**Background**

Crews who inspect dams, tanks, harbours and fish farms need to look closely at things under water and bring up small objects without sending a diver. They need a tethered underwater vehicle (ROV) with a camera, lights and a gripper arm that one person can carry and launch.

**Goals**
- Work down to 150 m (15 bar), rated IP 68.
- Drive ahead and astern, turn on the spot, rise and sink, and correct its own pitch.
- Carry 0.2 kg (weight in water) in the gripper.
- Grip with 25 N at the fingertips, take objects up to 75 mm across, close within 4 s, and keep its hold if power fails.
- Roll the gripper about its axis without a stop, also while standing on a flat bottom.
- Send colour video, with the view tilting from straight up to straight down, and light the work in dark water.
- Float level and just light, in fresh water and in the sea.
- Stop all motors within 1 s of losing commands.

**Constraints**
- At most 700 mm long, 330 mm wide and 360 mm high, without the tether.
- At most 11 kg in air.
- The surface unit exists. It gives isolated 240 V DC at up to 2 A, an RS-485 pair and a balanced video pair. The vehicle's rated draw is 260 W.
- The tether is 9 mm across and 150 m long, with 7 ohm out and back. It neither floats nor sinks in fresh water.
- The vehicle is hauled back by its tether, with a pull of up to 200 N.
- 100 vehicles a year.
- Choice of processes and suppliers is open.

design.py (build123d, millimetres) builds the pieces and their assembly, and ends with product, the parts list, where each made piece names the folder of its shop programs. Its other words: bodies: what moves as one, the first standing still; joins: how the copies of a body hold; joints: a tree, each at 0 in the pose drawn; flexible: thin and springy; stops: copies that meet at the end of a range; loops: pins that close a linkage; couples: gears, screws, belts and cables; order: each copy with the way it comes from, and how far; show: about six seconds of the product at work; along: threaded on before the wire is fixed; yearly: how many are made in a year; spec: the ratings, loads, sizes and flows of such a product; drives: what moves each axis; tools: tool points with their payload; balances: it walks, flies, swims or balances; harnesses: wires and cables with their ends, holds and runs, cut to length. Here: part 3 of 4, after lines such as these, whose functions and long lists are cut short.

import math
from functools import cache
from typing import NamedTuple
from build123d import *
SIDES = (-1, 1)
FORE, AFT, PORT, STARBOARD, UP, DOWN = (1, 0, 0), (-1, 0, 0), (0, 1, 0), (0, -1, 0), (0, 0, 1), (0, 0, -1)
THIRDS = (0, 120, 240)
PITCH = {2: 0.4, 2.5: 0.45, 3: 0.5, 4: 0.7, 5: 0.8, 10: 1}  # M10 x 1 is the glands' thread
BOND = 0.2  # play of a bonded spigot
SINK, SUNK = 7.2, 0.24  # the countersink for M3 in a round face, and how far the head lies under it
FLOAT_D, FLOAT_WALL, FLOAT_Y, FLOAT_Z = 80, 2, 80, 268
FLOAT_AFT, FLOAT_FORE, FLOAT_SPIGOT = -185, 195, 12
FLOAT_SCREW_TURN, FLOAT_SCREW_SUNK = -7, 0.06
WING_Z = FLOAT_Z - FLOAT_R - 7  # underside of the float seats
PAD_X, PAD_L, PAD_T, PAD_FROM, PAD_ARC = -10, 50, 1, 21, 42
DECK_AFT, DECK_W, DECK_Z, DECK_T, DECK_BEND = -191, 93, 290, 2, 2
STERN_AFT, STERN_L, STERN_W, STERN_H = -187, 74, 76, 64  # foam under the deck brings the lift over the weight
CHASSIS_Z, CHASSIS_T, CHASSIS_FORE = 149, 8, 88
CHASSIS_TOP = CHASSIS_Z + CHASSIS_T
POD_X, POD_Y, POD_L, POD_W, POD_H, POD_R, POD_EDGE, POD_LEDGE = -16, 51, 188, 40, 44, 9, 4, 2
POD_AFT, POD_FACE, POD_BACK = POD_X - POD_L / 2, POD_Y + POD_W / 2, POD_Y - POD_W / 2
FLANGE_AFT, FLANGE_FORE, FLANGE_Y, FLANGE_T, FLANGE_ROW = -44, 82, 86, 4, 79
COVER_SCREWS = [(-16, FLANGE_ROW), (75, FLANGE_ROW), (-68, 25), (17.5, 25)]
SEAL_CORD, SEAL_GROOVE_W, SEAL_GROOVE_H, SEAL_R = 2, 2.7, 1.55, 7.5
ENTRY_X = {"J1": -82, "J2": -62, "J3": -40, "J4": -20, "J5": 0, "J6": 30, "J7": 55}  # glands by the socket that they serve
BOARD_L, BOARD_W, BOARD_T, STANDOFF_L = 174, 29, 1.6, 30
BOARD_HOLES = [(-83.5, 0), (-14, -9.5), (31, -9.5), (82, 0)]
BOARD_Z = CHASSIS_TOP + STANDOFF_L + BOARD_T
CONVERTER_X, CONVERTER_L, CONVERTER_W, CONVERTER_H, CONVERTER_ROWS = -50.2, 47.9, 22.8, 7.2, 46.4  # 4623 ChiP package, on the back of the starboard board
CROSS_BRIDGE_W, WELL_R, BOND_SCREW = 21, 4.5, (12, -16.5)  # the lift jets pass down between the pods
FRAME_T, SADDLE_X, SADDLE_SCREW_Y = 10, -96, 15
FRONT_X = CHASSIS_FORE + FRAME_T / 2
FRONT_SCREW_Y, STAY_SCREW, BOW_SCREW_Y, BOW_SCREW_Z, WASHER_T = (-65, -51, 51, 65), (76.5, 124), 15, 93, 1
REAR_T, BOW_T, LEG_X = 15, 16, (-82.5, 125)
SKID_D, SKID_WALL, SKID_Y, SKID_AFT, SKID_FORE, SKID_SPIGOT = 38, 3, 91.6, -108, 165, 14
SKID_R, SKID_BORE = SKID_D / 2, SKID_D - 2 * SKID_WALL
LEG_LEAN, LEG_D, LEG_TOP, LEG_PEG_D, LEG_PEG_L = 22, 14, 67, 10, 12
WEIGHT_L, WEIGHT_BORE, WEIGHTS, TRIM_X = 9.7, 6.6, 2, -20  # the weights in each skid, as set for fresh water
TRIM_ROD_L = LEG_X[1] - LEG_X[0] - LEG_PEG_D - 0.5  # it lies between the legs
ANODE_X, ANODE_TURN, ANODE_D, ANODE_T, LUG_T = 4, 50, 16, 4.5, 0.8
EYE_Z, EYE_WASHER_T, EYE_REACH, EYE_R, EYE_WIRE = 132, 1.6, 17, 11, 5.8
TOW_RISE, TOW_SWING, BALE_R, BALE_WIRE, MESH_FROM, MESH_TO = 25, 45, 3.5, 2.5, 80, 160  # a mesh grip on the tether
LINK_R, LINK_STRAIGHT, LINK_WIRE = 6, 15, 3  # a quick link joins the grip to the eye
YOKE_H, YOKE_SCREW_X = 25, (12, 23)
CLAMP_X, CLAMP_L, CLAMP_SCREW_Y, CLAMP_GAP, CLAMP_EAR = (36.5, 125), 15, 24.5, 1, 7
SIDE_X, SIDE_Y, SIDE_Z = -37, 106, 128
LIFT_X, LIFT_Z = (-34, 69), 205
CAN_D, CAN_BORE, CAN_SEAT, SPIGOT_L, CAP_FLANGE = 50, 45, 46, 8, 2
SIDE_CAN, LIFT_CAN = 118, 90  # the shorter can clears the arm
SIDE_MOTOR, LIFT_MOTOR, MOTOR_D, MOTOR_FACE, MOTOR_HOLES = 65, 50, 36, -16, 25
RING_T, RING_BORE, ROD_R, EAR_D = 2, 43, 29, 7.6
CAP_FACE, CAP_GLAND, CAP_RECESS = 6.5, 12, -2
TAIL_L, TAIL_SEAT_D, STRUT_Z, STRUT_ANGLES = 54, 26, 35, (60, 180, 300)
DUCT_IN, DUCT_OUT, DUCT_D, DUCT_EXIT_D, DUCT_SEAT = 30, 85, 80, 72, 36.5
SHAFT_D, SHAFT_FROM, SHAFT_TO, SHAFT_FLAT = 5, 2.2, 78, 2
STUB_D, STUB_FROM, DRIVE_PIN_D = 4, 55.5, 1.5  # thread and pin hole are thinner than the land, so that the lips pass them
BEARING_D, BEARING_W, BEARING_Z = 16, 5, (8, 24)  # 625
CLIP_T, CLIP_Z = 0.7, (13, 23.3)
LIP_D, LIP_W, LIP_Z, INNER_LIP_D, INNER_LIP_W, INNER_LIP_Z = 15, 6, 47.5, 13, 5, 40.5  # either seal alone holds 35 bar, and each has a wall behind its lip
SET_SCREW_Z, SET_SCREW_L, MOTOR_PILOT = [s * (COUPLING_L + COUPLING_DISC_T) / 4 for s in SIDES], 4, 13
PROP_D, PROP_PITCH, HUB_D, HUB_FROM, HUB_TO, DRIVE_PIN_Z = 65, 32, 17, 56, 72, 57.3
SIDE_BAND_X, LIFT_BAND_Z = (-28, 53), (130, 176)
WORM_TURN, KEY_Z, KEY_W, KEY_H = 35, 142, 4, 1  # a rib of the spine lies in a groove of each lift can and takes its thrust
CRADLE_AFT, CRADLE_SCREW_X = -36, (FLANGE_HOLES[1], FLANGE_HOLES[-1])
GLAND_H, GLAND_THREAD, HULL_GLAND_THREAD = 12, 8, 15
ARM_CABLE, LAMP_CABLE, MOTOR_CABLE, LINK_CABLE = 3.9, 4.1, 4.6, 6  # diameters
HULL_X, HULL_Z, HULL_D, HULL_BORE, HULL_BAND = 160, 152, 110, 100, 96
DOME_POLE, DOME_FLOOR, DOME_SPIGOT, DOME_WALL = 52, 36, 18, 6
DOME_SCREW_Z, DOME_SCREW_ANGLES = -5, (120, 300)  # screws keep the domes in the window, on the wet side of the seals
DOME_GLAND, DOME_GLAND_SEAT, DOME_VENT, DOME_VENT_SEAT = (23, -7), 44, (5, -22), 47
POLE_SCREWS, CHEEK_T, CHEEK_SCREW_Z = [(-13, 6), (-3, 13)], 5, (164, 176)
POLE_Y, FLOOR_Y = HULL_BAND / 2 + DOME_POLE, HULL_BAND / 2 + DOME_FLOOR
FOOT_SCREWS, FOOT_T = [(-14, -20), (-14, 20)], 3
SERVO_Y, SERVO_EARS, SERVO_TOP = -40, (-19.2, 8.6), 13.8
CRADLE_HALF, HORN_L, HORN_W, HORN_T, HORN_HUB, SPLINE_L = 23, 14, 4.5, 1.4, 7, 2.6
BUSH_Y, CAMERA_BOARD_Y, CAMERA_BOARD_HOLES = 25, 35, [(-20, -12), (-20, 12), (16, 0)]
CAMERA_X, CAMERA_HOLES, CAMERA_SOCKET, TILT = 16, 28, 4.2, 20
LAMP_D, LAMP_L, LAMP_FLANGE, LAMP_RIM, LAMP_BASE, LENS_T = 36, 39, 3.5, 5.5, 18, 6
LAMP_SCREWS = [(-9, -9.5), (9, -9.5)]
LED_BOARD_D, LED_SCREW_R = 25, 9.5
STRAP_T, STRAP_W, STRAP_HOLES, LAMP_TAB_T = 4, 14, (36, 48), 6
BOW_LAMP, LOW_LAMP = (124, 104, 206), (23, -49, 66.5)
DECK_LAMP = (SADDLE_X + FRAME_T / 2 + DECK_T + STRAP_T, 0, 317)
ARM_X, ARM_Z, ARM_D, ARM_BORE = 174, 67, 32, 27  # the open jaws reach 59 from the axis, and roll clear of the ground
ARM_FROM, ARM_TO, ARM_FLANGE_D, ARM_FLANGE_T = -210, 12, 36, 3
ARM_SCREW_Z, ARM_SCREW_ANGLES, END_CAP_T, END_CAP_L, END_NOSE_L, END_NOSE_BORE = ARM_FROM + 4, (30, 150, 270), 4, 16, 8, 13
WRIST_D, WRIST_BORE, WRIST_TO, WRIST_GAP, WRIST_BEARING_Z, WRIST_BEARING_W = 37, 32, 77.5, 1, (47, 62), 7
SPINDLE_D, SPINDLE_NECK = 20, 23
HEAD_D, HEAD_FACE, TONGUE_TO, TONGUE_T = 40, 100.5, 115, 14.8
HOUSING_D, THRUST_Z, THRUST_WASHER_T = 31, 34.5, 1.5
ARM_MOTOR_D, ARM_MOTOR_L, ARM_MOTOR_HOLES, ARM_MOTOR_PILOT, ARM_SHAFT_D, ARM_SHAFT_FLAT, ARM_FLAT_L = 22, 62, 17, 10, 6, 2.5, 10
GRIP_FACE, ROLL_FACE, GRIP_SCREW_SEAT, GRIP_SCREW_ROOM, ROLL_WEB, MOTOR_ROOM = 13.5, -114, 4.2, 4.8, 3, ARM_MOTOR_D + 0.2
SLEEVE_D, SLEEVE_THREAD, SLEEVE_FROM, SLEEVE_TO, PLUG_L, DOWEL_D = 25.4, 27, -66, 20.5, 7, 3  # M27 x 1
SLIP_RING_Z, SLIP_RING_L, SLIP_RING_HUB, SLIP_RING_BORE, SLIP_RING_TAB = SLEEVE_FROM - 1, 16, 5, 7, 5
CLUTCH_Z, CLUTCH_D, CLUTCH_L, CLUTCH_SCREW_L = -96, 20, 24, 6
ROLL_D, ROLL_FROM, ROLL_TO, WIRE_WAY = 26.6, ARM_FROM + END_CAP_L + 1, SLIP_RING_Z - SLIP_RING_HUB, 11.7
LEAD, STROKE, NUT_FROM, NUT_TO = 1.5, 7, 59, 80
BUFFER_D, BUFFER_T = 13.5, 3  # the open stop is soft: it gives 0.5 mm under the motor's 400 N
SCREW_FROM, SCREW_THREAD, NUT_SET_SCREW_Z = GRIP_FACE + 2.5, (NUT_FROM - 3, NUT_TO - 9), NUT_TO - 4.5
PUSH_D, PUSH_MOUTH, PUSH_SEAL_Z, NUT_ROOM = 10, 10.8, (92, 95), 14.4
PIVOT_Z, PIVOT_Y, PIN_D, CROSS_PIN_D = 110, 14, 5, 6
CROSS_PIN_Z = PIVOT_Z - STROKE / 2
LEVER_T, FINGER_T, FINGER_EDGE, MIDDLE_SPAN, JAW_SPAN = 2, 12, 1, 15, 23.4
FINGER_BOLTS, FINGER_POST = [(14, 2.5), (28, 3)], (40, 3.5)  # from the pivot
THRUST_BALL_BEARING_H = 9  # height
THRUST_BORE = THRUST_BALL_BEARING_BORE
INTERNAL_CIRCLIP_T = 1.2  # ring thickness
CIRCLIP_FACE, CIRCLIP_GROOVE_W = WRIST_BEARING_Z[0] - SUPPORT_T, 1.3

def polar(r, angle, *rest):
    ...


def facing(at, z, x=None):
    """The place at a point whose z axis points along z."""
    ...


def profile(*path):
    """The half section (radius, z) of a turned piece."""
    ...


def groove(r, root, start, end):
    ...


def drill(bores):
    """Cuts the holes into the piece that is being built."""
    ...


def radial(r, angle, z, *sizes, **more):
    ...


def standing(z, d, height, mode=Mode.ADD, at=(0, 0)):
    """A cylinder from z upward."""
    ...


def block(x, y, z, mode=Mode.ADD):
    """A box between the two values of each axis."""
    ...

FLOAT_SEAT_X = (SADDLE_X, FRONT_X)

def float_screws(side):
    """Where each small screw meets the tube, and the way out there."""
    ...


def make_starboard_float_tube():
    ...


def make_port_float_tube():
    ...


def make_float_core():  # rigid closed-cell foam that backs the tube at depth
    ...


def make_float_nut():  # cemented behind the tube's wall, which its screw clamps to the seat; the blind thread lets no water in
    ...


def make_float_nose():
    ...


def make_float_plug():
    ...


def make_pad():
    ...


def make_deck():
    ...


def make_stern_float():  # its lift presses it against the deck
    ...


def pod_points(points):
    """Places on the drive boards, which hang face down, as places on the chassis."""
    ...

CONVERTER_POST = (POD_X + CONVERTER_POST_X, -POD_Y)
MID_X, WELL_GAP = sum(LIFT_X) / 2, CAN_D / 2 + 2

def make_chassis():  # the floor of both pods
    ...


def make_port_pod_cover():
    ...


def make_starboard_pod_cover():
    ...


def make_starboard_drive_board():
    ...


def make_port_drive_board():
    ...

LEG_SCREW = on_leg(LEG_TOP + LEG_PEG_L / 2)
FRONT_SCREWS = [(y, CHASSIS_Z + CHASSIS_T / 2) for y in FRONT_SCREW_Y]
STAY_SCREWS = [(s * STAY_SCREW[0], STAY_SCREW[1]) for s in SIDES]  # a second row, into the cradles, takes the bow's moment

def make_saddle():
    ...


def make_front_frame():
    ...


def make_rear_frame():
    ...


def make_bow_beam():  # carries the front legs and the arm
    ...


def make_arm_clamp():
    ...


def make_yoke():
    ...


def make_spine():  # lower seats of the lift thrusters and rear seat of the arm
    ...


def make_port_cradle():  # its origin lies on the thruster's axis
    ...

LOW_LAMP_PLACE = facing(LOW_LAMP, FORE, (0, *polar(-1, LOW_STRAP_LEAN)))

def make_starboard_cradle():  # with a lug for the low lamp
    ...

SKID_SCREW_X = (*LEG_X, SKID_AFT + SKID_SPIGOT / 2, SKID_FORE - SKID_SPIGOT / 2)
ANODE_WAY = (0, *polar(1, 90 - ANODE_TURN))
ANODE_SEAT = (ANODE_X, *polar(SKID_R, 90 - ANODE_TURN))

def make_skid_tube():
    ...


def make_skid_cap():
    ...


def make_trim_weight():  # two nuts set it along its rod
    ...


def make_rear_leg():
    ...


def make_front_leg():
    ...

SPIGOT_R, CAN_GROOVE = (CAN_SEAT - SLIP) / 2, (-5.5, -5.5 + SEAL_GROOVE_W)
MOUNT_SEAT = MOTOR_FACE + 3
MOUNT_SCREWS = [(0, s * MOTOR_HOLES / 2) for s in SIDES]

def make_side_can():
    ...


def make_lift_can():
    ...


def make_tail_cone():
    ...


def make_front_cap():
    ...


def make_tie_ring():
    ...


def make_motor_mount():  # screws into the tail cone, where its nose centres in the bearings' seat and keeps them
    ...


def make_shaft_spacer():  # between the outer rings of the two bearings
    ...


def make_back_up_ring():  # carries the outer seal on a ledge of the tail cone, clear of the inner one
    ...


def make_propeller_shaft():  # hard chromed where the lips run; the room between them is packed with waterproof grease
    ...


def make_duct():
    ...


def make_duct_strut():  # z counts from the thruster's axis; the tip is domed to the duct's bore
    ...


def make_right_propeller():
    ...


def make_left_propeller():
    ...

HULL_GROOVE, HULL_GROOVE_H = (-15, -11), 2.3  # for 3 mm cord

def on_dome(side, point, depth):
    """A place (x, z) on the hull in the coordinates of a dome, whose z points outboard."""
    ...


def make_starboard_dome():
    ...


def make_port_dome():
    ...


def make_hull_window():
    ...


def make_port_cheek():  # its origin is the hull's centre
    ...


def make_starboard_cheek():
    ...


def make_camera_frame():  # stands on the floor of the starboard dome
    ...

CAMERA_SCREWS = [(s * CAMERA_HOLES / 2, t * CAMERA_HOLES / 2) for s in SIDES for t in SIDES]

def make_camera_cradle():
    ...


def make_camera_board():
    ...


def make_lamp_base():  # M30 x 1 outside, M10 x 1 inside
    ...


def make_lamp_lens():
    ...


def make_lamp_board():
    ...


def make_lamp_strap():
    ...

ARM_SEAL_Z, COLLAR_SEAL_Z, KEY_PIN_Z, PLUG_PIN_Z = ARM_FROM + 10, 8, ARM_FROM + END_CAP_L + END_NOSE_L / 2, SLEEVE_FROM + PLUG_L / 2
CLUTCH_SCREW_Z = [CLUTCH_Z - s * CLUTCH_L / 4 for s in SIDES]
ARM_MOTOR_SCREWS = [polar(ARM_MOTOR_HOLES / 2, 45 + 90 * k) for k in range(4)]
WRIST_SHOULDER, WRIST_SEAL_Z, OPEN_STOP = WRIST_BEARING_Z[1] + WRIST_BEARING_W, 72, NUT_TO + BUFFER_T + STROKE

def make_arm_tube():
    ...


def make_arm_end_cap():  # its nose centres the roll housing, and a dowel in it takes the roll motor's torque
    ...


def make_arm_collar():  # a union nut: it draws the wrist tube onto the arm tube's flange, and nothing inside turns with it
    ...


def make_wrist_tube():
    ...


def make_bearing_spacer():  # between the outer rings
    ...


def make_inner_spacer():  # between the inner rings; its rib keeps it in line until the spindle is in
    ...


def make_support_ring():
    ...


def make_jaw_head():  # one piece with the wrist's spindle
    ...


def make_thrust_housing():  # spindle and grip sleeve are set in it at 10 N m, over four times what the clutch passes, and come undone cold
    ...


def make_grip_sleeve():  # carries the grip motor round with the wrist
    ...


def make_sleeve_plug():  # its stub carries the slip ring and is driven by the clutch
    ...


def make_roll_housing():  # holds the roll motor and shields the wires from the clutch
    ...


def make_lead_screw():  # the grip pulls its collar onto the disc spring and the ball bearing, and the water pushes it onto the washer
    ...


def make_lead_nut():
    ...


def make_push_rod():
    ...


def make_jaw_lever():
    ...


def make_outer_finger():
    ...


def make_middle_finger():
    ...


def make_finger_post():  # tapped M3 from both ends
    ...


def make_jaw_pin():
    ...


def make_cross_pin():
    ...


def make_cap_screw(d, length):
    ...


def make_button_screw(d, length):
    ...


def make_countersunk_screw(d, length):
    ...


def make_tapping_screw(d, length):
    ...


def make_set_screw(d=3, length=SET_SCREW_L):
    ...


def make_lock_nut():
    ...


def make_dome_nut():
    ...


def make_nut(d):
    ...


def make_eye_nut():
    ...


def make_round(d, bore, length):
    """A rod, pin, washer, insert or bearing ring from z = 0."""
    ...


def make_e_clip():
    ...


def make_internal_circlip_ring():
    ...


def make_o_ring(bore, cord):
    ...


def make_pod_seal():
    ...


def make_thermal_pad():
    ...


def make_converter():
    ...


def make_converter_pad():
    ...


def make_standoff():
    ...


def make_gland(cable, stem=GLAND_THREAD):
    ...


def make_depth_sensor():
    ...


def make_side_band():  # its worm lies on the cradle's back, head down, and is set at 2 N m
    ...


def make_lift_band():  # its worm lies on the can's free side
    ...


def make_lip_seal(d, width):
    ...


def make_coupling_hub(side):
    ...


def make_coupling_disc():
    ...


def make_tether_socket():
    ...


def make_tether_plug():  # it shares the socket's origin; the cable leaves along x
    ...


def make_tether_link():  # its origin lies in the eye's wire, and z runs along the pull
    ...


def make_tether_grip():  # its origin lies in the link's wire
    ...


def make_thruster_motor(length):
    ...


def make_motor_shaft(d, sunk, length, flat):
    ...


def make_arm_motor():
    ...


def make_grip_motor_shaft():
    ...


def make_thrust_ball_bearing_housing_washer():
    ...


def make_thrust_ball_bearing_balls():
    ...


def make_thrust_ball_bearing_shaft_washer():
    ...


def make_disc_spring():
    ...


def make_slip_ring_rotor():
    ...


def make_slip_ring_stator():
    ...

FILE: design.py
@cache
def make_slip_clutch():
    with BuildPart() as clutch:
        r, end = CLUTCH_D / 2, CLUTCH_L / 2
        revolve(profile((ARM_SHAFT_D / 2, -end), (r, -end, "C", 0.5), *groove(r, r - 1, -1, 1), (r, end, "C", 0.5), (ARM_SHAFT_D / 2, end)), Axis.Z)
        drill([radial(r, 0, z - CLUTCH_Z, 4, r) for z in CLUTCH_SCREW_Z])
    return clutch.part


@cache
def make_servo():
    with BuildPart() as case:
        block((-16.7, 6.1), (-6.1, 6.1), (-15.9, 6.8))
        block((-21.45, 10.85), (-6.1, 6.1), (0, 2.5))
        standing(6.8, 11.6, 4)
        standing(6.8, 5.6, 4, at=(-6.6, 0))
        standing(8.8, 4.9, 2, Mode.SUBTRACT)
        with Locations(*[(x, 0) for x in SERVO_EARS]):
            Hole(1.2)
    return case.part


def spline_teeth(mode):
    with Locations((0, 0, SERVO_TOP - SPLINE_L / 2)):
        with PolarLocations(2.4, 21):
            Box(0.5, 0.3, SPLINE_L, mode=mode)


@cache
def make_servo_horn():
    top, foot = -CRADLE_HALF - SERVO_Y, SERVO_TOP - SPLINE_L
    with BuildPart() as horn:
        standing(foot, HORN_HUB, top - foot)
        block((0, HORN_L), (-HORN_W / 2, HORN_W / 2), (top - HORN_T, top))
        standing(foot, 4.8, SPLINE_L, Mode.SUBTRACT)
        standing(foot, 2.2, top - foot, Mode.SUBTRACT)
        spline_teeth(Mode.ADD)
    return horn.part


@cache
def make_servo_output():
    with BuildPart() as output:
        standing(8.8, 4.8, SERVO_TOP - 8.8)
        spline_teeth(Mode.SUBTRACT)
        standing(SERVO_TOP, 2, -4.5, Mode.SUBTRACT)
    return output.part


@cache
def make_bush():
    with BuildPart() as bush:
        revolve(profile((4, -1), (7.5, -1), (7.5, 0), (5, 0), (5, 4.5, "C", 0.3), (4, 4.5)), Axis.Z)
    return bush.part


@cache
def make_camera():
    with BuildPart() as camera:
        block((-16, 16), (-16, 16), (0, BOARD_T))
        block((-8.5, 8.5), (-8.5, 8.5), (BOARD_T, 11))
        block((-1.6, 1.6), (-3.4, 3.4), (-CAMERA_SOCKET, 0))  # PicoBlade, 4 pins
        revolve(profile((0, 11), (7, 11), (7, 19), (11, 21), (11, 28, "C", 0.6), (9, 28), (8.5, 26.5), -20, (0, 28.4)), Axis.Z)
        with Locations(*CAMERA_SCREWS):
            Hole(1.2)
    return camera.part


# ---------------------------------------------------------------- places
FLIP = Rot(180, 0, 0)
FLOATS = [Pos(0, s * FLOAT_Y, FLOAT_Z) for s in SIDES]
PODS = [Pos(POD_X, s * POD_Y, CHASSIS_TOP) for s in SIDES]
DRIVE_BOARDS = [Pos(POD_X, s * POD_Y, BOARD_Z) * FLIP for s in SIDES]
SKIDS = [Pos(0, s * SKID_Y, SKID_R) * Rot(s * LEG_LEAN, 0, 0) for s in SIDES]
# starboard, port, rear lift, front lift
THRUSTERS = [facing((SIDE_X, s * SIDE_Y, SIDE_Z), AFT, (0, s, 0)) for s in SIDES] + [facing((x, 0, LIFT_Z), UP, (s, 0, 0)) for s, x in zip(SIDES, LIFT_X)]
CANS = (SIDE_CAN, SIDE_CAN, LIFT_CAN, LIFT_CAN)
FRONT_CAPS = [t * Pos(0, 0, -can) * Rot(0, 0, turn) * FLIP for t, can, turn in zip(THRUSTERS, CANS, (90, -90, 90, 90))]
THRUSTER_GLANDS = [cap * Pos(CAP_GLAND, 0, CAP_FACE) for cap in FRONT_CAPS]
CAN_ENDS = [t * end for t, can in zip(THRUSTERS, CANS) for end in (Pos(0, 0, 0), Pos(0, 0, -can) * FLIP)]
TAILS = [t * Rot(0, 0, turn) for t, turn in zip(THRUSTERS, (-15, 15, 60, 60))]  # no duct screw of a lift thruster faces the other one
ROD_OVER = 8.5
EYE = facing((LEG_X[0] - REAR_T / 2, 0, EYE_Z), AFT, UP)
TETHER_LINK = EYE * Pos(0, 0, EYE_REACH) * Rot(0, TOW_RISE, 0) * Pos(0, 0, EYE_R) * Rot(-TOW_SWING, 0, 0)
TETHER_GRIP = TETHER_LINK * Pos(0, 0, 2 * LINK_R + LINK_STRAIGHT - (EYE_WIRE + LINK_WIRE) / 2)
TRIMS = [k * facing((TRIM_X, 0, -BOND / 2), FORE) for k in SKIDS]

ANODE = SKIDS[0] * facing(ANODE_SEAT, ANODE_WAY)
CONVERTER = DRIVE_BOARDS[0] * FLIP * Pos(CONVERTER_X, 0)
HULL = Pos(HULL_X, 0, HULL_Z)
DOMES = [HULL * facing((0, s * HULL_BAND / 2, 0), (0, s, 0), FORE) for s in SIDES]
HULL_GLAND = DOMES[0] * Pos(on_dome(-1, DOME_GLAND, DOME_GLAND_SEAT))
HULL_VENT = DOMES[0] * Pos(on_dome(-1, DOME_VENT, DOME_VENT_SEAT))
SERVO = HULL * facing((0, SERVO_Y, 0), PORT, FORE)
CRADLE = HULL * Rot(0, -TILT, 0)
CAMERA = CRADLE * facing((CAMERA_X, 0, 0), FORE, PORT)
CAMERA_BOARD = HULL * facing((0, CAMERA_BOARD_Y, 0), PORT, FORE)
# starboard bow, port bow, deck, low
LAMPS = [*[facing((BOW_LAMP[0], s * BOW_LAMP[1], BOW_LAMP[2]), FORE, PORT) for s in SIDES], facing(DECK_LAMP, FORE, PORT), LOW_LAMP_PLACE]
ARM = facing((ARM_X, 0, ARM_Z), FORE, PORT)
ARM_GLAND = ARM * Pos(0, 0, ARM_FROM - END_CAP_T) * FLIP
THRUST_SEAT = ARM * Pos(0, 0, THRUST_Z) * FLIP
JAWS = [Pos(ARM_X + PIVOT_Z, -PIVOT_Y, ARM_Z), Pos(ARM_X + PIVOT_Z, PIVOT_Y, ARM_Z) * FLIP]
JAW_PINS = [Pos(ARM_X + z, y, ARM_Z) for z, y in ((PIVOT_Z, -PIVOT_Y), (PIVOT_Z, PIVOT_Y), (CROSS_PIN_Z, 0))]
ENTRIES = {(s, socket): Pos(x, s * POD_Y, CHASSIS_Z) * FLIP * Rot(0, 0, 30) for s in SIDES for socket, x in ENTRY_X.items()}
TETHER_ENTRY, SENSOR_ENTRY = (-1, "J1"), (-1, "J2")
SMALL_ENTRIES = [*[(s, socket) for s in SIDES for socket in ("J5", "J6")], (1, "J2")]
MOTOR_ENTRIES = [(s, socket) for s in SIDES for socket in ("J3", "J7")]
LINK_ENTRIES = [(-1, "J4"), (1, "J4"), (1, "J1")]
TETHER_PLUG = ENTRIES[TETHER_ENTRY] * Rot(0, 0, 165)
SMALL_GLANDS = [*[lamp * FLIP for lamp in LAMPS], ARM_GLAND]


def outward(r, angle, z):
    return facing(polar(r, angle, z), polar(1, angle, 0))


if __name__ == "__main__":
    assembly = Compound(children=[
        Pos(0, 0, CHASSIS_Z) * make_chassis(),  # Chassis-1
        PODS[0] * make_starboard_pod_cover(),  # Starboard pod cover-1
        PODS[1] * make_port_pod_cover(),  # Port pod cover-1
        *[p * Pos(0, 0, -SEAL_GROOVE_H / 2) * make_pod_seal() for p in PODS],  # Pod O-ring
        *[Pos(x, s * y, CHASSIS_TOP + FLANGE_T) * make_button_screw(5, 10) for s in SIDES for x, y in COVER_SCREWS],  # Cover screw
        *[Pos(x, y, CHASSIS_TOP) * make_standoff() for x, y in pod_points(BOARD_HOLES)],  # Standoff
        DRIVE_BOARDS[0] * make_starboard_drive_board(),  # Starboard drive board-1
        DRIVE_BOARDS[1] * make_port_drive_board(),  # Port drive board-1
        CONVERTER * make_converter(),  # Converter-1
        CONVERTER * make_converter_pad(),  # Converter pad-1
        Pos(*CONVERTER_POST, CHASSIS_TOP) * make_standoff(),  # Converter post-1
        *[Pos(x, y, BOARD_Z) * make_button_screw(3, 6) for x, y in pod_points(BOARD_HOLES)],  # Board screw
        *[b * FLIP * make_thermal_pad() for b in DRIVE_BOARDS],  # Thermal pad
        *[g * make_gland(LAMP_CABLE) for g in SMALL_GLANDS + [ENTRIES[e] for e in SMALL_ENTRIES]],  # Small gland
        *[g * make_gland(MOTOR_CABLE) for g in THRUSTER_GLANDS + [ENTRIES[e] for e in MOTOR_ENTRIES]],  # Thruster gland
        *[ENTRIES[e] * make_gland(LINK_CABLE) for e in LINK_ENTRIES],  # Large gland
        ENTRIES[SENSOR_ENTRY] * make_depth_sensor(),  # Depth sensor-1
        ENTRIES[TETHER_ENTRY] * make_tether_socket(),  # Tether socket-1
        TETHER_PLUG * make_tether_plug(),  # Tether plug-1
        Pos(SADDLE_X, 0, 0) * make_saddle(),  # Saddle-1
        *[Pos(SADDLE_X, s * SADDLE_SCREW_Y, CHASSIS_Z) * FLIP * make_tapping_screw(4.2, 25) for s in SIDES],  # Saddle screw
        Pos(FRONT_X, 0, 0) * make_front_frame(),  # Front frame-1
        *[facing((FRONT_X + FRAME_T / 2, y, z), FORE) * make_round(12, 4.3, WASHER_T) for y, z in FRONT_SCREWS + STAY_SCREWS],  # Frame washer
        *[facing((FRONT_X + FRAME_T / 2 + WASHER_T, y, z), FORE) * make_button_screw(4, 18) for y, z in FRONT_SCREWS],  # Front frame screw
        *[facing((FRONT_X + FRAME_T / 2 + WASHER_T, y, z), FORE) * make_tapping_screw(4.2, 25) for y, z in STAY_SCREWS],  # Stay screw
        Pos(LEG_X[0], 0, 0) * make_rear_frame(),  # Rear frame-1
        *[Pos(LEG_X[0], s * SADDLE_SCREW_Y, CHASSIS_TOP) * make_tapping_screw(4.2, 25) for s in SIDES],  # Rear frame screw
        TETHER_LINK * make_tether_link(),  # Tether link-1
        TETHER_GRIP * make_tether_grip(),  # Tether grip-1
        EYE * make_eye_nut(),  # Tether eye-1
        EYE * Pos(0, 0, -REAR_T) * FLIP * make_round(12, 6.4, EYE_WASHER_T),  # Eye washer-1
        EYE * Pos(0, 0, -REAR_T - EYE_WASHER_T) * FLIP * make_button_screw(6, 25),  # Eye screw-1
        Pos(LEG_X[1], 0, 0) * make_bow_beam(),  # Bow beam-1
        *[facing((CHASSIS_FORE, s * BOW_SCREW_Y, BOW_SCREW_Z), AFT) * make_round(15, 5.3, WASHER_T) for s in SIDES],  # Bow beam washer
        *[facing((CHASSIS_FORE - WASHER_T, s * BOW_SCREW_Y, BOW_SCREW_Z), AFT) * make_button_screw(5, 25) for s in SIDES],  # Bow beam screw
        Pos(MID_X, 0, CHASSIS_TOP) * make_yoke(),  # Yoke-1
        Pos(MID_X, 0, 0) * make_spine(),  # Spine-1
        *[Pos(x, 0, CHASSIS_TOP + YOKE_H) * make_tapping_screw(4.2, 45) for x in YOKE_SCREW_X],  # Yoke screw
        *[Pos(x, 0, ARM_Z) * make_arm_clamp() for x in CLAMP_X],  # Arm clamp
        *[Pos(x, s * CLAMP_SCREW_Y, ARM_Z - CLAMP_EAR) * FLIP * make_tapping_screw(4.2, 19) for x in CLAMP_X for s in SIDES],  # Clamp screw
        Pos(0, -SIDE_Y, SIDE_Z) * make_starboard_cradle(),  # Starboard cradle-1
        Pos(0, SIDE_Y, SIDE_Z) * make_port_cradle(),  # Port cradle-1
        *[Pos(x, s * FLANGE_ROW, CHASSIS_Z) * make_round(5, 4, -8) for s in SIDES for x in CRADLE_SCREW_X],  # Cradle insert
        *[Pos(x, s * FLANGE_ROW, CHASSIS_TOP - 0.12) * make_countersunk_screw(4, 16) for s in SIDES for x in CRADLE_SCREW_X],  # Cradle screw
        *[t * Pos(0, 0, SIDE_X - x) * Rot(turn, 0, 0) * make_side_band() for t, turn in zip(THRUSTERS, (180, 0)) for x in SIDE_BAND_X],  # Side band
        *[t * Pos(0, 0, z - LIFT_Z) * make_lift_band() for t in THRUSTERS[2:] for z in LIFT_BAND_Z],  # Lift band
        FLOATS[0] * make_starboard_float_tube(),  # Starboard float tube-1
        FLOATS[1] * make_port_float_tube(),  # Port float tube-1
        *[f * make_float_core() for f in FLOATS],  # Float core
        *[f * facing((FLOAT_FORE, 0, 0), FORE, float_screws(s)[0][1]) * make_float_nose() for s, f in zip(SIDES, FLOATS)],  # Float nose
        *[f * facing((FLOAT_AFT, 0, 0), AFT, float_screws(s)[0][1]) * make_float_plug() for s, f in zip(SIDES, FLOATS)],  # Float plug
        *[f * facing(at, out) * Pos(0, 0, -FLOAT_SCREW_SUNK) * make_countersunk_screw(2, 6) for s, f in zip(SIDES, FLOATS) for at, out in float_screws(s)],  # Float end screw
        *[f * Pos(x, 0, 0) * make_float_nut() for f in FLOATS for x in FLOAT_SEAT_X],  # Float nut
        *[Pos(x, s * FLOAT_Y, WING_Z) * FLIP * make_round(10, 5.3, WASHER_T) for x in FLOAT_SEAT_X for s in SIDES],  # Float washer
        *[Pos(x, s * FLOAT_Y, WING_Z - WASHER_T) * FLIP * make_button_screw(5, 20) for x in FLOAT_SEAT_X for s in SIDES],  # Float screw
        FLOATS[1] * facing((PAD_X + PAD_L, 0, 0), AFT, (0, *polar(1, 180 - PAD_FROM))) * make_pad(),  # Pad-1
        Pos(SADDLE_X + FRAME_T / 2, 0, DECK_Z) * make_deck(),  # Deck-1
        Pos(STERN_AFT, 0, DECK_Z - STERN_H / 2) * make_stern_float(),  # Stern float-1
        *[k * make_skid_tube() for k in SKIDS],  # Skid tube
        *[k * facing((x, 0, 0), way, DOWN) * make_skid_cap() for k in SKIDS for x, way in ((SKID_AFT, AFT), (SKID_FORE, FORE))],  # Skid cap
        *[k * Pos(x, 0, SUNK - SKID_R) * FLIP * make_countersunk_screw(3, 10) for k in SKIDS for x in SKID_SCREW_X],  # Skid screw
        *[t * Pos(0, 0, (sum(LEG_X) + TRIM_ROD_L) / 2 - TRIM_X) * make_round(6, 0, -TRIM_ROD_L) for t in TRIMS],  # Trim rod
        *[t * Pos(0, 0, k * WEIGHT_L) * make_trim_weight() for t in TRIMS for k in range(WEIGHTS)],  # Trim weight
        *[t * end * make_nut(6) for t in TRIMS for end in (FLIP, Pos(0, 0, WEIGHTS * WEIGHT_L))],  # Trim nut
        ANODE * make_round(4, 3, -SKID_WALL),  # Anode insert-1
        ANODE * make_round(ANODE_D, 3.4, ANODE_T),  # Anode-1
        ANODE * Pos(0, 0, ANODE_T + LUG_T) * make_button_screw(3, 8),  # Anode screw-1
        Pos(*BOND_SCREW, CHASSIS_Z - LUG_T) * FLIP * make_button_screw(4, 8),  # Bond screw-1
        *[k * Pos(LEG_X[0], 0, 0) * make_rear_leg() for k in SKIDS],  # Rear leg
        *[k * Pos(LEG_X[1], 0, 0) * make_front_leg() for k in SKIDS],  # Front leg
        *[facing((x, s * LEG_SCREW[0], LEG_SCREW[1]), way) * make_button_screw(4, 12) for s in SIDES for x, way in ((LEG_X[0] - REAR_T / 2, AFT), (LEG_X[1] + BOW_T / 2, FORE))],  # Leg screw
        *[t * make_side_can() for t in THRUSTERS[:2]],  # Side can
        *[t * make_lift_can() for t in THRUSTERS[2:]],  # Lift can
        *[t * make_tail_cone() for t in TAILS],  # Tail cone
        *[c * make_front_cap() for c in FRONT_CAPS],  # Front cap
        *[e * Pos(0, 0, sum(CAN_GROOVE) / 2) * make_o_ring(42.5, 2) for e in CAN_ENDS],  # Can O-ring
        *[e * Pos(0, 0, CAP_FLANGE) * make_tie_ring() for e in CAN_ENDS],  # Tie ring
        *[t * Pos(polar(ROD_R, a, ROD_OVER)) * make_round(3, 0, -SIDE_CAN - 2 * ROD_OVER) for t in THRUSTERS[:2] for a in THIRDS],  # Side tie rod
        *[t * Pos(polar(ROD_R, a, ROD_OVER)) * make_round(3, 0, -LIFT_CAN - 2 * ROD_OVER) for t in THRUSTERS[2:] for a in THIRDS],  # Lift tie rod
        *[e * Rot(0, 0, a) * Pos(ROD_R, 0, CAP_FLANGE + RING_T) * make_lock_nut() for e in CAN_ENDS for a in THIRDS],  # Tie nut
        *[t * make_motor_mount() for t in THRUSTERS],  # Motor mount
        *[t * Pos(0, 0, MOTOR_FACE) * make_thruster_motor(SIDE_MOTOR) for t in THRUSTERS[:2]],  # Side motor
        *[t * Pos(0, 0, MOTOR_FACE) * make_thruster_motor(LIFT_MOTOR) for t in THRUSTERS[2:]],  # Lift motor
        *[t * Pos(0, 0, MOTOR_FACE) * make_motor_shaft(SHAFT_D, 10, 14, 10) for t in THRUSTERS[:2]],  # Side motor shaft
        *[t * Pos(0, 0, MOTOR_FACE) * make_motor_shaft(SHAFT_D, 10, 14, 10) for t in THRUSTERS[2:]],  # Lift motor shaft
        *[t * Pos(x, y, MOUNT_SEAT) * make_cap_screw(3, 6) for t in THRUSTERS for x, y in MOUNT_SCREWS],  # Motor screw
        *[t * make_coupling_hub(-1) for t in THRUSTERS],  # Coupling
        *[t * make_coupling_disc() for t in THRUSTERS],  # Coupling disc
        *[t * make_coupling_hub(1) for t in THRUSTERS],  # Coupling hub
        *[t * outward(SHAFT_FLAT + SET_SCREW_L, 0, z) * make_set_screw() for t in THRUSTERS for z in SET_SCREW_Z],  # Set screw
        *[t * make_propeller_shaft() for t in THRUSTERS],  # Propeller shaft
        *[t * Pos(0, 0, z) * make_e_clip() for t in THRUSTERS for z in CLIP_Z],  # Shaft clip
        *[t * Pos(0, 0, z) * make_round(8.5, SHAFT_D, BEARING_W) for t in THRUSTERS for z in BEARING_Z],  # Shaft bearing inner ring
        *[t * Pos(0, 0, z) * make_round(BEARING_D, 9.1, BEARING_W) for t in THRUSTERS for z in BEARING_Z],  # Shaft bearing outer ring
        *[t * make_shaft_spacer() for t in THRUSTERS],  # Shaft spacer
        *[t * Pos(0, 0, INNER_LIP_Z) * make_lip_seal(INNER_LIP_D, INNER_LIP_W) for t in THRUSTERS],  # Inner lip seal
        *[t * make_back_up_ring() for t in THRUSTERS],  # Back-up ring
        *[t * Pos(0, 0, LIP_Z) * make_lip_seal(LIP_D, LIP_W) for t in THRUSTERS],  # Lip seal
        *[t * make_duct() for t in TAILS],  # Duct
        *[t * outward(0, a, STRUT_Z) * make_duct_strut() for t in TAILS for a in STRUT_ANGLES],  # Duct strut
        *[t * outward(DUCT_D / 2 - SUNK, a, STRUT_Z) * make_countersunk_screw(3, 10) for t in TAILS for a in STRUT_ANGLES],  # Duct screw
        *[t * facing((-6, 0, DRIVE_PIN_Z), FORE) * make_round(DRIVE_PIN_D, 0, 12) for t in THRUSTERS],  # Drive pin
        *[t * make_right_propeller() for t in THRUSTERS[0::2]],  # Right propeller
        *[t * make_left_propeller() for t in THRUSTERS[1::2]],  # Left propeller
        *[t * Pos(0, 0, HUB_TO) * make_round(9, 4.3, 0.8) for t in THRUSTERS],  # Propeller washer
        *[t * Pos(0, 0, HUB_TO + 0.8) * make_dome_nut() for t in THRUSTERS],  # Propeller nut
        DOMES[0] * make_starboard_dome(),  # Starboard dome-1
        DOMES[1] * make_port_dome(),  # Port dome-1
        HULL * Rot(90, 0, 0) * make_hull_window(),  # Hull window-1
        *[d * Pos(0, 0, sum(HULL_GROOVE) / 2) * make_o_ring(95, 3) for d in DOMES],  # Hull O-ring
        *[d * outward(HULL_D / 2, -s * a, DOME_SCREW_Z) * make_tapping_screw(2.2, 9.5) for a in DOME_SCREW_ANGLES for s, d in zip(SIDES, DOMES)],  # Dome screw
        HULL_GLAND * make_gland(LINK_CABLE, HULL_GLAND_THREAD),  # Hull gland-1
        DOMES[0] * Pos(on_dome(-1, DOME_GLAND, DOME_FLOOR)) * Rot(0, 0, 15) * FLIP * make_nut(10),  # Gland nut-1
        HULL_VENT * make_round(8, 4.1, 1),  # Vent seal-1
        HULL_VENT * Pos(0, 0, 1) * make_button_screw(4, 10),  # Vent screw-1
        HULL * make_starboard_cheek(),  # Starboard cheek-1
        HULL * make_port_cheek(),  # Port cheek-1
        *[d * Pos(on_dome(s, p, DOME_POLE + CHEEK_T)) * make_button_screw(4, 14) for s, d in zip(SIDES, DOMES) for p in POLE_SCREWS],  # Pole screw
        *[facing((FRONT_X, s * (POD_FACE + CHEEK_T), z), (0, s, 0)) * make_tapping_screw(4.2, 25) for s in SIDES for z in CHEEK_SCREW_Z],  # Cheek screw
        HULL * make_camera_frame(),  # Camera frame-1
        *[HULL * facing((x, FOOT_T - FLOOR_Y, z), PORT) * make_tapping_screw(2.9, 9.5) for x, z in FOOT_SCREWS],  # Camera frame screw
        SERVO * make_servo(),  # Tilt servo-1
        SERVO * Rot(0, 0, -TILT) * make_servo_output(),  # Tilt servo output-1
        SERVO * Rot(0, 0, -TILT) * make_servo_horn(),  # Servo horn-1
        *[SERVO * Pos(x, 0, 0) * FLIP * make_tapping_screw(2.2, 6.5) for x in SERVO_EARS],  # Servo screw
        CRADLE * make_camera_cradle(),  # Camera cradle-1
        HULL * facing((0, -20, 0), PORT) * make_cap_screw(2, 10),  # Spline screw-1
        HULL * facing((0, BUSH_Y, 0), PORT) * make_bush(),  # Tilt bush-1
        CAMERA * make_camera(),  # Camera-1
        *[CAMERA * Pos(x, y, BOARD_T) * make_tapping_screw(2.2, 6.5) for x, y in CAMERA_SCREWS],  # Camera screw
        CAMERA_BOARD * make_camera_board(),  # Camera board-1
        *[CAMERA_BOARD * Pos(x, y, BOARD_T) * make_tapping_screw(2.2, 6.5) for x, y in CAMERA_BOARD_HOLES],  # Camera board screw
        *[lamp * make_lamp_base() for lamp in LAMPS],  # Lamp base
        *[lamp * make_lamp_lens() for lamp in LAMPS],  # Lamp lens
        *[lamp * Pos(0, 0, (LAMP_FLANGE + LAMP_RIM) / 2) * make_o_ring(31, 2.5) for lamp in LAMPS],  # Lamp O-ring
        *[lamp * Pos(0, 0, LAMP_BASE) * make_lamp_board() for lamp in LAMPS],  # Lamp board
        *[lamp * Pos(s * LED_SCREW_R, 0, LAMP_BASE + BOARD_T) * make_cap_screw(2, 6) for lamp in LAMPS for s in SIDES],  # Lamp board screw
        *[lamp * Pos(0, 0, -STRAP_T) * make_lamp_strap() for lamp in LAMPS[2:]],  # Lamp strap
        *[lamp * Pos(x, y, -LAMP_TAB_T) * FLIP * make_button_screw(3, 10) for lamp in LAMPS[:2] for x, y in LAMP_SCREWS],  # Bow lamp screw
        *[lamp * Pos(x, y, -STRAP_T) * FLIP * make_button_screw(3, 8) for lamp in LAMPS[2:] for x, y in LAMP_SCREWS],  # Lamp screw
        *[LAMPS[2] * Pos(0, -h, 0) * make_tapping_screw(4.2, 16) for h in STRAP_HOLES],  # Strap screw
        *[LAMPS[3] * Pos(0, -h, -STRAP_T) * FLIP * make_tapping_screw(4.2, 16) for h in STRAP_HOLES],  # Strap screw
        ARM * make_arm_tube(),  # Arm tube-1
        ARM * make_arm_end_cap(),  # Arm end cap-1
        ARM * make_arm_collar(),  # Arm collar-1
        ARM * Pos(0, 0, ARM_SEAL_Z + SEAL_GROOVE_W / 2) * make_o_ring(24.5, 2),  # Arm O-ring-1
        *[ARM * outward(ARM_D / 2, a, ARM_SCREW_Z) * make_button_screw(3, 6) for a in ARM_SCREW_ANGLES],  # Arm screw
        ARM * outward(ROLL_D / 2 - 6.1, 90, KEY_PIN_Z) * make_round(DOWEL_D, 0, 6),  # Key pin-1
        ARM * make_roll_housing(),  # Roll housing-1
        ARM * Pos(0, 0, ROLL_FACE) * make_arm_motor(),  # Roll motor-1
        ARM * Pos(0, 0, ROLL_FACE) * make_motor_shaft(ARM_SHAFT_D, 8, CLUTCH_Z - 1 - ROLL_FACE, ARM_FLAT_L),  # Roll motor shaft-1
        *[ARM * Pos(x, y, ROLL_FACE + ROLL_WEB) * make_cap_screw(2.5, 6) for x, y in ARM_MOTOR_SCREWS],  # Roll motor screw
        ARM * Pos(0, 0, CLUTCH_Z) * make_slip_clutch(),  # Slip clutch-1
        *[ARM * outward(ARM_SHAFT_FLAT + CLUTCH_SCREW_L, 0, z) * make_set_screw(4, CLUTCH_SCREW_L) for z in CLUTCH_SCREW_Z],  # Clutch screw
        ARM * Pos(0, 0, SLIP_RING_Z) * make_slip_ring_stator(),  # Slip ring stator-1
        ARM * Pos(0, 0, SLIP_RING_Z) * make_slip_ring_rotor(),  # Slip ring rotor-1
        ARM * outward(SLIP_RING_BORE / 2 - 0.02 + SET_SCREW_L, 90, SLIP_RING_Z - SLIP_RING_HUB / 2) * make_set_screw(),  # Set screw-9
        ARM * make_sleeve_plug(),  # Sleeve plug-1
        ARM * outward(-12.5, 90, PLUG_PIN_Z) * make_round(DOWEL_D, 0, 25),  # Plug pin-1
        ARM * make_grip_sleeve(),  # Grip sleeve-1
        ARM * Pos(0, 0, GRIP_FACE) * make_arm_motor(),  # Grip motor-1
        ARM * Pos(0, 0, GRIP_FACE) * make_grip_motor_shaft(),  # Grip motor shaft-1
        *[ARM * Pos(x, y, GRIP_FACE + GRIP_SCREW_SEAT) * make_cap_screw(2.5, 8) for x, y in ARM_MOTOR_SCREWS],  # Grip motor screw
        ARM * make_wrist_tube(),  # Wrist tube-1
        ARM * Pos(0, 0, COLLAR_SEAL_Z) * make_o_ring(29.5, 1.5),  # Collar O-ring-1
        *[ARM * Pos(0, 0, z) * make_round(23.8, SPINDLE_D, WRIST_BEARING_W) for z in WRIST_BEARING_Z],  # Wrist bearing inner ring
        *[ARM * Pos(0, 0, z) * make_round(WRIST_BORE, 24.4, WRIST_BEARING_W) for z in WRIST_BEARING_Z],  # Wrist bearing outer ring
        ARM * Pos(0, 0, WRIST_BEARING_Z[0] + WRIST_BEARING_W) * make_bearing_spacer(),  # Bearing spacer-1
        ARM * Pos(0, 0, WRIST_BEARING_Z[0] + WRIST_BEARING_W) * make_inner_spacer(),  # Inner spacer-1
        ARM * Pos(0, 0, CIRCLIP_FACE) * make_support_ring(),  # Support ring-1
        ARM * Pos(0, 0, CIRCLIP_FACE - INTERNAL_CIRCLIP_T) * make_internal_circlip_ring(),  # Circlip-1
        ARM * make_jaw_head(),  # Jaw head-1
        ARM * Pos(0, 0, WRIST_SEAL_Z + SEAL_GROOVE_W / 2) * make_o_ring(19.5, 2),  # Wrist O-ring-1
        ARM * make_thrust_housing(),  # Thrust housing-1
        ARM * make_lead_screw(),  # Lead screw-1
        THRUST_SEAT * make_thrust_ball_bearing_housing_washer(),  # Thrust bearing housing washer-1
        THRUST_SEAT * make_thrust_ball_bearing_balls(),  # Thrust bearing balls-1
        THRUST_SEAT * make_thrust_ball_bearing_shaft_washer(),  # Thrust bearing shaft washer-1
        THRUST_SEAT * Pos(0, 0, THRUST_BALL_BEARING_H) * make_disc_spring(),  # Disc spring-1
        ARM * Pos(0, 0, SLEEVE_TO) * make_round(20, THRUST_BORE + 0.2, THRUST_WASHER_T),  # Thrust washer-1
        ARM * make_lead_nut(),  # Lead nut-1
        ARM * make_push_rod(),  # Push rod-1
        ARM * Pos(0, 0, NUT_TO) * make_round(BUFFER_D, PUSH_D - 0.2, BUFFER_T),  # Stop buffer-1
        ARM * outward(2.5 + SET_SCREW_L, 90, NUT_SET_SCREW_Z) * make_set_screw(),  # Set screw-10
        *[ARM * Pos(0, 0, z) * make_o_ring(7.5, 1.5) for z in PUSH_SEAL_Z],  # Rod O-ring

        *[JAWS[0] * Pos(0, 0, z) * make_jaw_lever() for z in (-JAW_SPAN / 2, JAW_SPAN / 2 - LEVER_T)],  # Jaw lever
        *[JAWS[1] * Pos(0, 0, z) * make_jaw_lever() for z in (MIDDLE_SPAN / 2, -MIDDLE_SPAN / 2 - LEVER_T)],  # Jaw lever
        *[JAWS[0] * Pos(0, 0, z) * make_outer_finger() for z in (-JAW_SPAN / 2 - FINGER_T, JAW_SPAN / 2)],  # Outer finger
        JAWS[1] * Pos(0, 0, -FINGER_T / 2) * make_middle_finger(),  # Middle finger-1
        *[JAWS[1] * facing((*p, s * FINGER_T / 2), (0, 0, s)) * make_round(9, 3.2, (MIDDLE_SPAN - FINGER_T) / 2) for s in SIDES for p in FINGER_BOLTS],  # Finger spacer
        JAWS[0] * Pos(*FINGER_POST, -JAW_SPAN / 2) * make_finger_post(),  # Finger post-1
        *[JAWS[0] * facing((*p, s * (JAW_SPAN / 2 + FINGER_T)), (0, 0, s)) * make_button_screw(3, 20) for s in SIDES for p in (*FINGER_BOLTS, FINGER_POST)],  # Finger screw
        *[JAWS[1] * Pos(*p, -MIDDLE_SPAN / 2 - LEVER_T) * FLIP * make_button_screw(3, 25) for p in FINGER_BOLTS],  # Middle finger screw
        *[JAWS[0] * facing((*p, s * (JAW_SPAN / 2 - LEVER_T)), (0, 0, -s)) * make_lock_nut() for s in SIDES for p in FINGER_BOLTS],  # Finger nut
        *[JAWS[1] * Pos(*p, MIDDLE_SPAN / 2 + LEVER_T) * make_lock_nut() for p in FINGER_BOLTS],  # Finger nut
        *[p * Pos(0, 0, JAW_SPAN / 2) * make_jaw_pin() for p in JAW_PINS[:2]],  # Jaw pin
        JAW_PINS[2] * Pos(0, 0, JAW_SPAN / 2) * make_cross_pin(),  # Cross pin-1
        *[p * Pos(0, 0, -JAW_SPAN / 2 - 0.1 - CLIP_T) * make_e_clip() for p in JAW_PINS],  # Jaw clip
        *[p * facing((0, 0, s * z), (0, 0, s)) * make_round(10, 5.3, LEVER_T) for p, z in zip(JAW_PINS, (TONGUE_T / 2, JAW_SPAN / 2 - LEVER_T)) for s in SIDES],  # Jaw washer
    ])


# ---------------------------------------------------------------- the product
ALU, STAINLESS, ACETAL = "aluminium 6061-T6", "stainless steel 316", "acetal (POM)"
BLACK, YELLOW, GREY, POWDER = "#232428 plastic", "#f7b80c paint", "#44464c plastic", "#2c2d31 paint"
ANODISED, STEEL, BLACKENED = "black anodised", "stainless steel", "blackened stainless steel"


def made(material, finish, *names, **more):
    return {name: {"folder": name.lower().replace(" ", "_").replace("-", "_"), "material": material, "finish": finish, **more} for name in names}


def standard(size, *names, finish=STEEL):
    return {name: {"bought": size, "material": STAINLESS, "finish": finish} for name in names}


def unit(name, material, finish, grams, *threads):
    return {"bought": name, "material": material, "finish": finish, "grams": grams, **({"threads": list(threads)} if threads else {})}


def thread(male, d, start, end, at=(0, 0), pitch=None):
    return {"male": male, "d": d, "pitch": pitch or PITCH[d], "from": [*at, start], "to": [*at, end]}


def cross_thread(d, angle, z, inner, outer):
    return {"male": False, "d": d, "pitch": PITCH[d], "from": point(outward(outer, angle, z)), "to": point(outward(inner, angle, z))}


def copies(name, count, unit_number=1):
    """The copies of a piece in one of several like units."""
    return [f"{name}-{(unit_number - 1) * count + k + 1}" for k in range(count)]


def point(place, *local):
    return [round(v, 2) + 0 for v in (place * Pos(*local)).position]


def way(place, local):
    return [round(v, 4) + 0 for v in (place * Pos(local)).position - place.position]


def put(names, come=None, travel=40, **more):
    step = {"put": [names] if isinstance(names, str) else list(names), **more}
    return {**step, "from": list(come), "travel": travel} if come else step


def group(name, *steps):
    return {"group": name, "steps": list(steps)}


SIDE_DRIVE = "brushed DC motor 36 x 65, 24 V 60 W, 4500 rpm, 0.1 N m"
LIFT_DRIVE = "brushed DC motor 36 x 50, 24 V 43 W, 4000 rpm, 0.08 N m"
GRIP_DRIVE = "high-torque planetary gear motor 22 x 62, steel gears, shaft with two flats, 24 V, 80 rpm, 0.5 N m, 1 N m for seconds"
ROLL_DRIVE = "high-torque planetary gear motor 22 x 62, steel gears, 24 V, 11 rpm, 1.5 N m, 2.5 N m for seconds"
TILT_DRIVE = "hobby servo micro 13 g, metal gears, 0.18 N m"
THRUST_BEARING, SLIP_RING = "thrust ball bearing 51100, 10 x 24 x 9", "through-bore slip ring 7 x 22 x 16, 2 circuits of 2 A"
OLDHAM, COUPLING_PIECES = "Oldham coupling 12 x 15, bores 5, acetal disc, 0.7 N m, 10000 rpm, for axes 0.5 mm apart", ("Coupling", "Coupling disc", "Coupling hub")
PRESSURE_LIP = "spring-loaded PTFE lip in a rubber-covered stainless case, 35 bar at 2 m/s"  # the shafts run at 1.2 m/s
PROPELLERS = ["starboard propeller", "port propeller", "rear lift propeller", "front lift propeller"]
ARM_GLAND_NAME = f"Small gland-{len(SMALL_GLANDS)}"
ENTRY_NAMES = {**{e: f"Small gland-{k}" for k, e in enumerate(SMALL_ENTRIES, len(SMALL_GLANDS) + 1)},
               **{e: f"Thruster gland-{k}" for k, e in enumerate(MOTOR_ENTRIES, len(THRUSTER_GLANDS) + 1)},
               **{e: f"Large gland-{k}" for k, e in enumerate(LINK_ENTRIES, 1)}}
SIDE_NAMES = {-1: "Starboard", 1: "Port"}
BOARD_NAMES = {s: f"{name} drive board-1" for s, name in SIDE_NAMES.items()}
GRIP_TURN = 360 * STROKE / LEAD
GRIP_FORCE, GRIP_REACH, DEPTH_BAR = 25, 120, 15  # newtons at the fingertips; the water presses from outside at 150 m


def of_thruster(name, n):
    return f"{'Side' if n < 3 else 'Lift'} {name}-{2 - n % 2}"


def bands(n):
    return copies("Side band" if n < 3 else "Lift band", 2, 2 - n % 2)


def propeller_of(n):
    return f"{'Right' if n % 2 else 'Left'} propeller-{(n + 1) // 2}"


def bearing(name, n):
    return [f"{name} bearing inner ring-{n}", f"{name} bearing outer ring-{n}"]


def build_thruster(n):
    t = THRUSTERS[n - 1]
    out, back, side = way(t, UP), way(t, DOWN), way(t, FORE)
    first, second = 2 * n - 1, 2 * n
    return group(
        f"thruster {n}",
        put([of_thruster("motor", n), of_thruster("motor shaft", n)]), put([f"{piece}-{n}" for piece in COUPLING_PIECES], out), put(f"Set screw-{first}", side),
        put(f"Motor mount-{n}", out), put(copies("Motor screw", 2, n), out),
        group(f"shaft {n}", put(f"Propeller shaft-{n}"), put(bearing("Shaft", second), back), put(copies("Shaft clip", 2, n), way(t, AFT)),
              put(f"Shaft spacer-{n}", back), put(bearing("Shaft", first), back)),  # all from the motor's end, so that nothing hard passes the seals' land
        put(f"@shaft {n}", out), put(f"Set screw-{second}", side),
        group(f"tail {n}", put(f"Tail cone-{n}"), put(f"Can O-ring-{first}", back), put(f"Inner lip seal-{n}", out), put(f"Back-up ring-{n}", out), put(f"Lip seal-{n}", out)),
        put(f"@tail {n}", out, 100), put(f"Drive pin-{n}", side), put(of_thruster("can", n), back, 130),
        group(f"cap {n}", put(f"Front cap-{n}"), put(f"Can O-ring-{second}", out), put(f"Thruster gland-{n}", back)),
        put(f"@cap {n}", back), put(f"Tie ring-{first}", out, 90), put(f"Tie ring-{second}", back),
        put(copies("Side tie rod" if n < 3 else "Lift tie rod", 3, 2 - n % 2), back, 140), put(copies("Tie nut", 3, first), out), put(copies("Tie nut", 3, second), back),
        *(fit_duct(n) if n < 3 else []))


def fit_duct(n):
    t = TAILS[n - 1]
    out = way(t, UP)
    spokes = lambda name: [put(copy, way(t, polar(1, a, 0)), 15) for copy, a in zip(copies(name, 3, n), STRUT_ANGLES)]
    return [*spokes("Duct strut"), put(f"Duct-{n}", out, 70), *spokes("Duct screw"), put(propeller_of(n), out), put(f"Propeller washer-{n}", out), put(f"Propeller nut-{n}", out)]


def build_lamp(n):
    strap = [put(f"Lamp strap-{n - 2}", AFT), put(copies("Lamp screw", 2, n - 2), AFT)] if n > 2 else []
    return group(f"lamp {n}", put(f"Lamp base-{n}"), put(f"Small gland-{n}", AFT), put(f"Lamp board-{n}", FORE), put(copies("Lamp board screw", 2, n), FORE),
                 put(f"Lamp O-ring-{n}", FORE), put(f"Lamp lens-{n}", FORE), *strap)


def build_float(n, tube):
    screws = zip(copies("Float end screw", 6, n), float_screws(SIDES[n - 1]))
    return group(f"float {n}", put(tube), group(f"core {n}", put(f"Float core-{n}"), put(copies("Float nut", 2, n), DOWN)), put(f"@core {n}", FORE, 385),
                 put(f"Float nose-{n}", FORE), put(f"Float plug-{n}", AFT), *[put(screw, out) for screw, (_, out) in screws])


def build_skid(n):
    up, down = way(SKIDS[n - 1], UP), way(SKIDS[n - 1], DOWN)
    trim = group(f"trim {n}", put(f"Trim rod-{n}"), put(f"Trim nut-{2 * n - 1}", AFT, 200), *[put(weight, FORE, 200) for weight in copies("Trim weight", WEIGHTS, n)], put(f"Trim nut-{2 * n}", FORE, 200))
    return [group(f"skid {n}", put(f"Skid tube-{n}"), put(f"Rear leg-{n}", up), trim, put(f"@trim {n}", FORE, 250), put(f"Front leg-{n}", up),
                  put(f"Skid cap-{2 * n - 1}", AFT), put(f"Skid cap-{2 * n}", FORE), put(copies("Skid screw", 4, n), down),
                  *[put(copy, way(ANODE, UP)) for copy in ("Anode insert-1", "Anode-1", "Anode screw-1") if n == 1]),
            put(f"@skid {n}", down), put(f"Leg screw-{2 * n - 1}", AFT), put(f"Leg screw-{2 * n}", FORE)]


BUILD_ARM = group(
    "arm",
    put("Wrist tube-1"), put(bearing("Wrist", 2), AFT, 80), put("Bearing spacer-1", AFT, 80), put("Inner spacer-1", AFT, 80), put(bearing("Wrist", 1), AFT, 80),
    put("Support ring-1", AFT, 80), put("Circlip-1", AFT, 80),
    group("spindle", put("Jaw head-1"), put("Wrist O-ring-1", AFT)), put("@spindle", FORE, 60),
    group("grip drive", put("Grip sleeve-1"), put(["Grip motor-1", "Grip motor shaft-1"], AFT, 100), put(copies("Grip motor screw", 4), FORE),
          put("Sleeve plug-1", AFT), put("Plug pin-1", UP), put(["Slip ring rotor-1", "Slip ring stator-1"], AFT), put("Set screw-9", UP),
          put("Thrust washer-1", FORE), put("Lead screw-1", FORE), put("Disc spring-1", FORE, 60),
          put(["Thrust bearing shaft washer-1", "Thrust bearing balls-1", "Thrust bearing housing washer-1"], FORE, 60), put("Thrust housing-1", FORE, 70),
          put("Lead nut-1", FORE), put("Push rod-1", FORE), put("Set screw-10", UP), put("Stop buffer-1", FORE), put("Rod O-ring-1", FORE), put("Rod O-ring-2", FORE)),
    put("@grip drive", AFT, 120),
    group("roll drive", put("Roll housing-1"), put(["Roll motor-1", "Roll motor shaft-1"], AFT, 110), put(copies("Roll motor screw", 4), FORE, 50), put("Slip clutch-1", FORE, 50), put("Clutch screw-2", PORT)),
    put("@roll drive", AFT), put("Clutch screw-1", PORT),
    group("arm tube", put("Arm tube-1"), put("Collar O-ring-1", FORE)), put("@arm tube", AFT, 220), put("Arm collar-1", AFT, 230),
    group("end cap", put("Arm end cap-1"), put("Arm O-ring-1", FORE), put("Key pin-1", UP), put(ARM_GLAND_NAME, AFT)), put("@end cap", AFT),
    *[put(screw, way(ARM, polar(1, a, 0))) for screw, a in zip(copies("Arm screw", 3), ARM_SCREW_ANGLES)],
    group("middle jaw", put("Middle finger-1"), put(copies("Finger spacer", 2, 2), DOWN), put("Jaw lever-3", DOWN), put(copies("Finger spacer", 2), UP), put("Jaw lever-4", UP),
          put(copies("Middle finger screw", 2), UP), put(copies("Finger nut", 2, 3), DOWN)),
    put("@middle jaw", FORE),
    group("forked jaw", put("Outer finger-1"), put("Jaw lever-1", UP), put(["Finger screw-1", "Finger screw-2"], DOWN), put(copies("Finger nut", 2), UP), put("Finger post-1", UP), put("Finger screw-3", DOWN),
          group("upper finger", put("Outer finger-2"), put("Jaw lever-2", DOWN), put(["Finger screw-4", "Finger screw-5"], UP), put(copies("Finger nut", 2, 2), DOWN)),
          put("@upper finger", UP), put("Finger screw-6", UP)),
    put("@forked jaw", STARBOARD, 60), put(copies("Jaw washer", 2), STARBOARD), put(copies("Jaw washer", 2, 2), PORT), put([*copies("Jaw pin", 2), "Cross pin-1"], UP),
    put("Jaw clip-3", PORT), put("Jaw clip-2", PORT), put("Jaw clip-1", STARBOARD))

BUILD_HULL = group(
    "camera hull",
    put("Starboard dome-1"), put("Hull gland-1", STARBOARD), put("Gland nut-1", PORT, 60), put("Hull O-ring-1", PORT),
    group("tilt unit", put("Camera frame-1"), put("Tilt bush-1", path=[[0, -8, 0], [50, 0, 0]]),
          group("cradle", put("Camera cradle-1"), put("Servo horn-1", STARBOARD)), put("@cradle", path=[[0, -9, 0], [0, 0, 50]]),
          put(["Tilt servo-1", "Tilt servo output-1"], path=[[0, -13, 0], [50, 0, 0]]), put(copies("Servo screw", 2), STARBOARD, 60), put("Spline screw-1", PORT, 70),
          put("Camera-1", way(CAMERA, UP)), put(copies("Camera screw", 4), way(CAMERA, UP))),
    put("@tilt unit", PORT, 60), put(copies("Camera frame screw", 2), PORT, 130), put("Camera board-1", PORT), put(copies("Camera board screw", 3), PORT),
    put("Hull window-1", PORT, 120), group("port dome", put("Port dome-1"), put("Hull O-ring-2", STARBOARD)), put("@port dome", PORT),
    *[put(copies("Dome screw", 2, n), way(DOMES[0], polar(1, a, 0))) for n, a in enumerate(DOME_SCREW_ANGLES, 1)], put("Vent seal-1", STARBOARD), put("Vent screw-1", STARBOARD),
    put("Starboard cheek-1", STARBOARD), put(copies("Pole screw", 2), STARBOARD), put("Port cheek-1", PORT), put(copies("Pole screw", 2, 2), PORT),
    *[step for n in (1, 2) for step in (build_lamp(n), put(f"@lamp {n}", UP), put(copies("Bow lamp screw", 2, n), AFT))])

THRUSTER_WAYS = [[[0, 120 * s, 0]] for s in SIDES] + [[[2 * KEY_H * s, 0, 0], [0, 0, 120]] for s in SIDES]
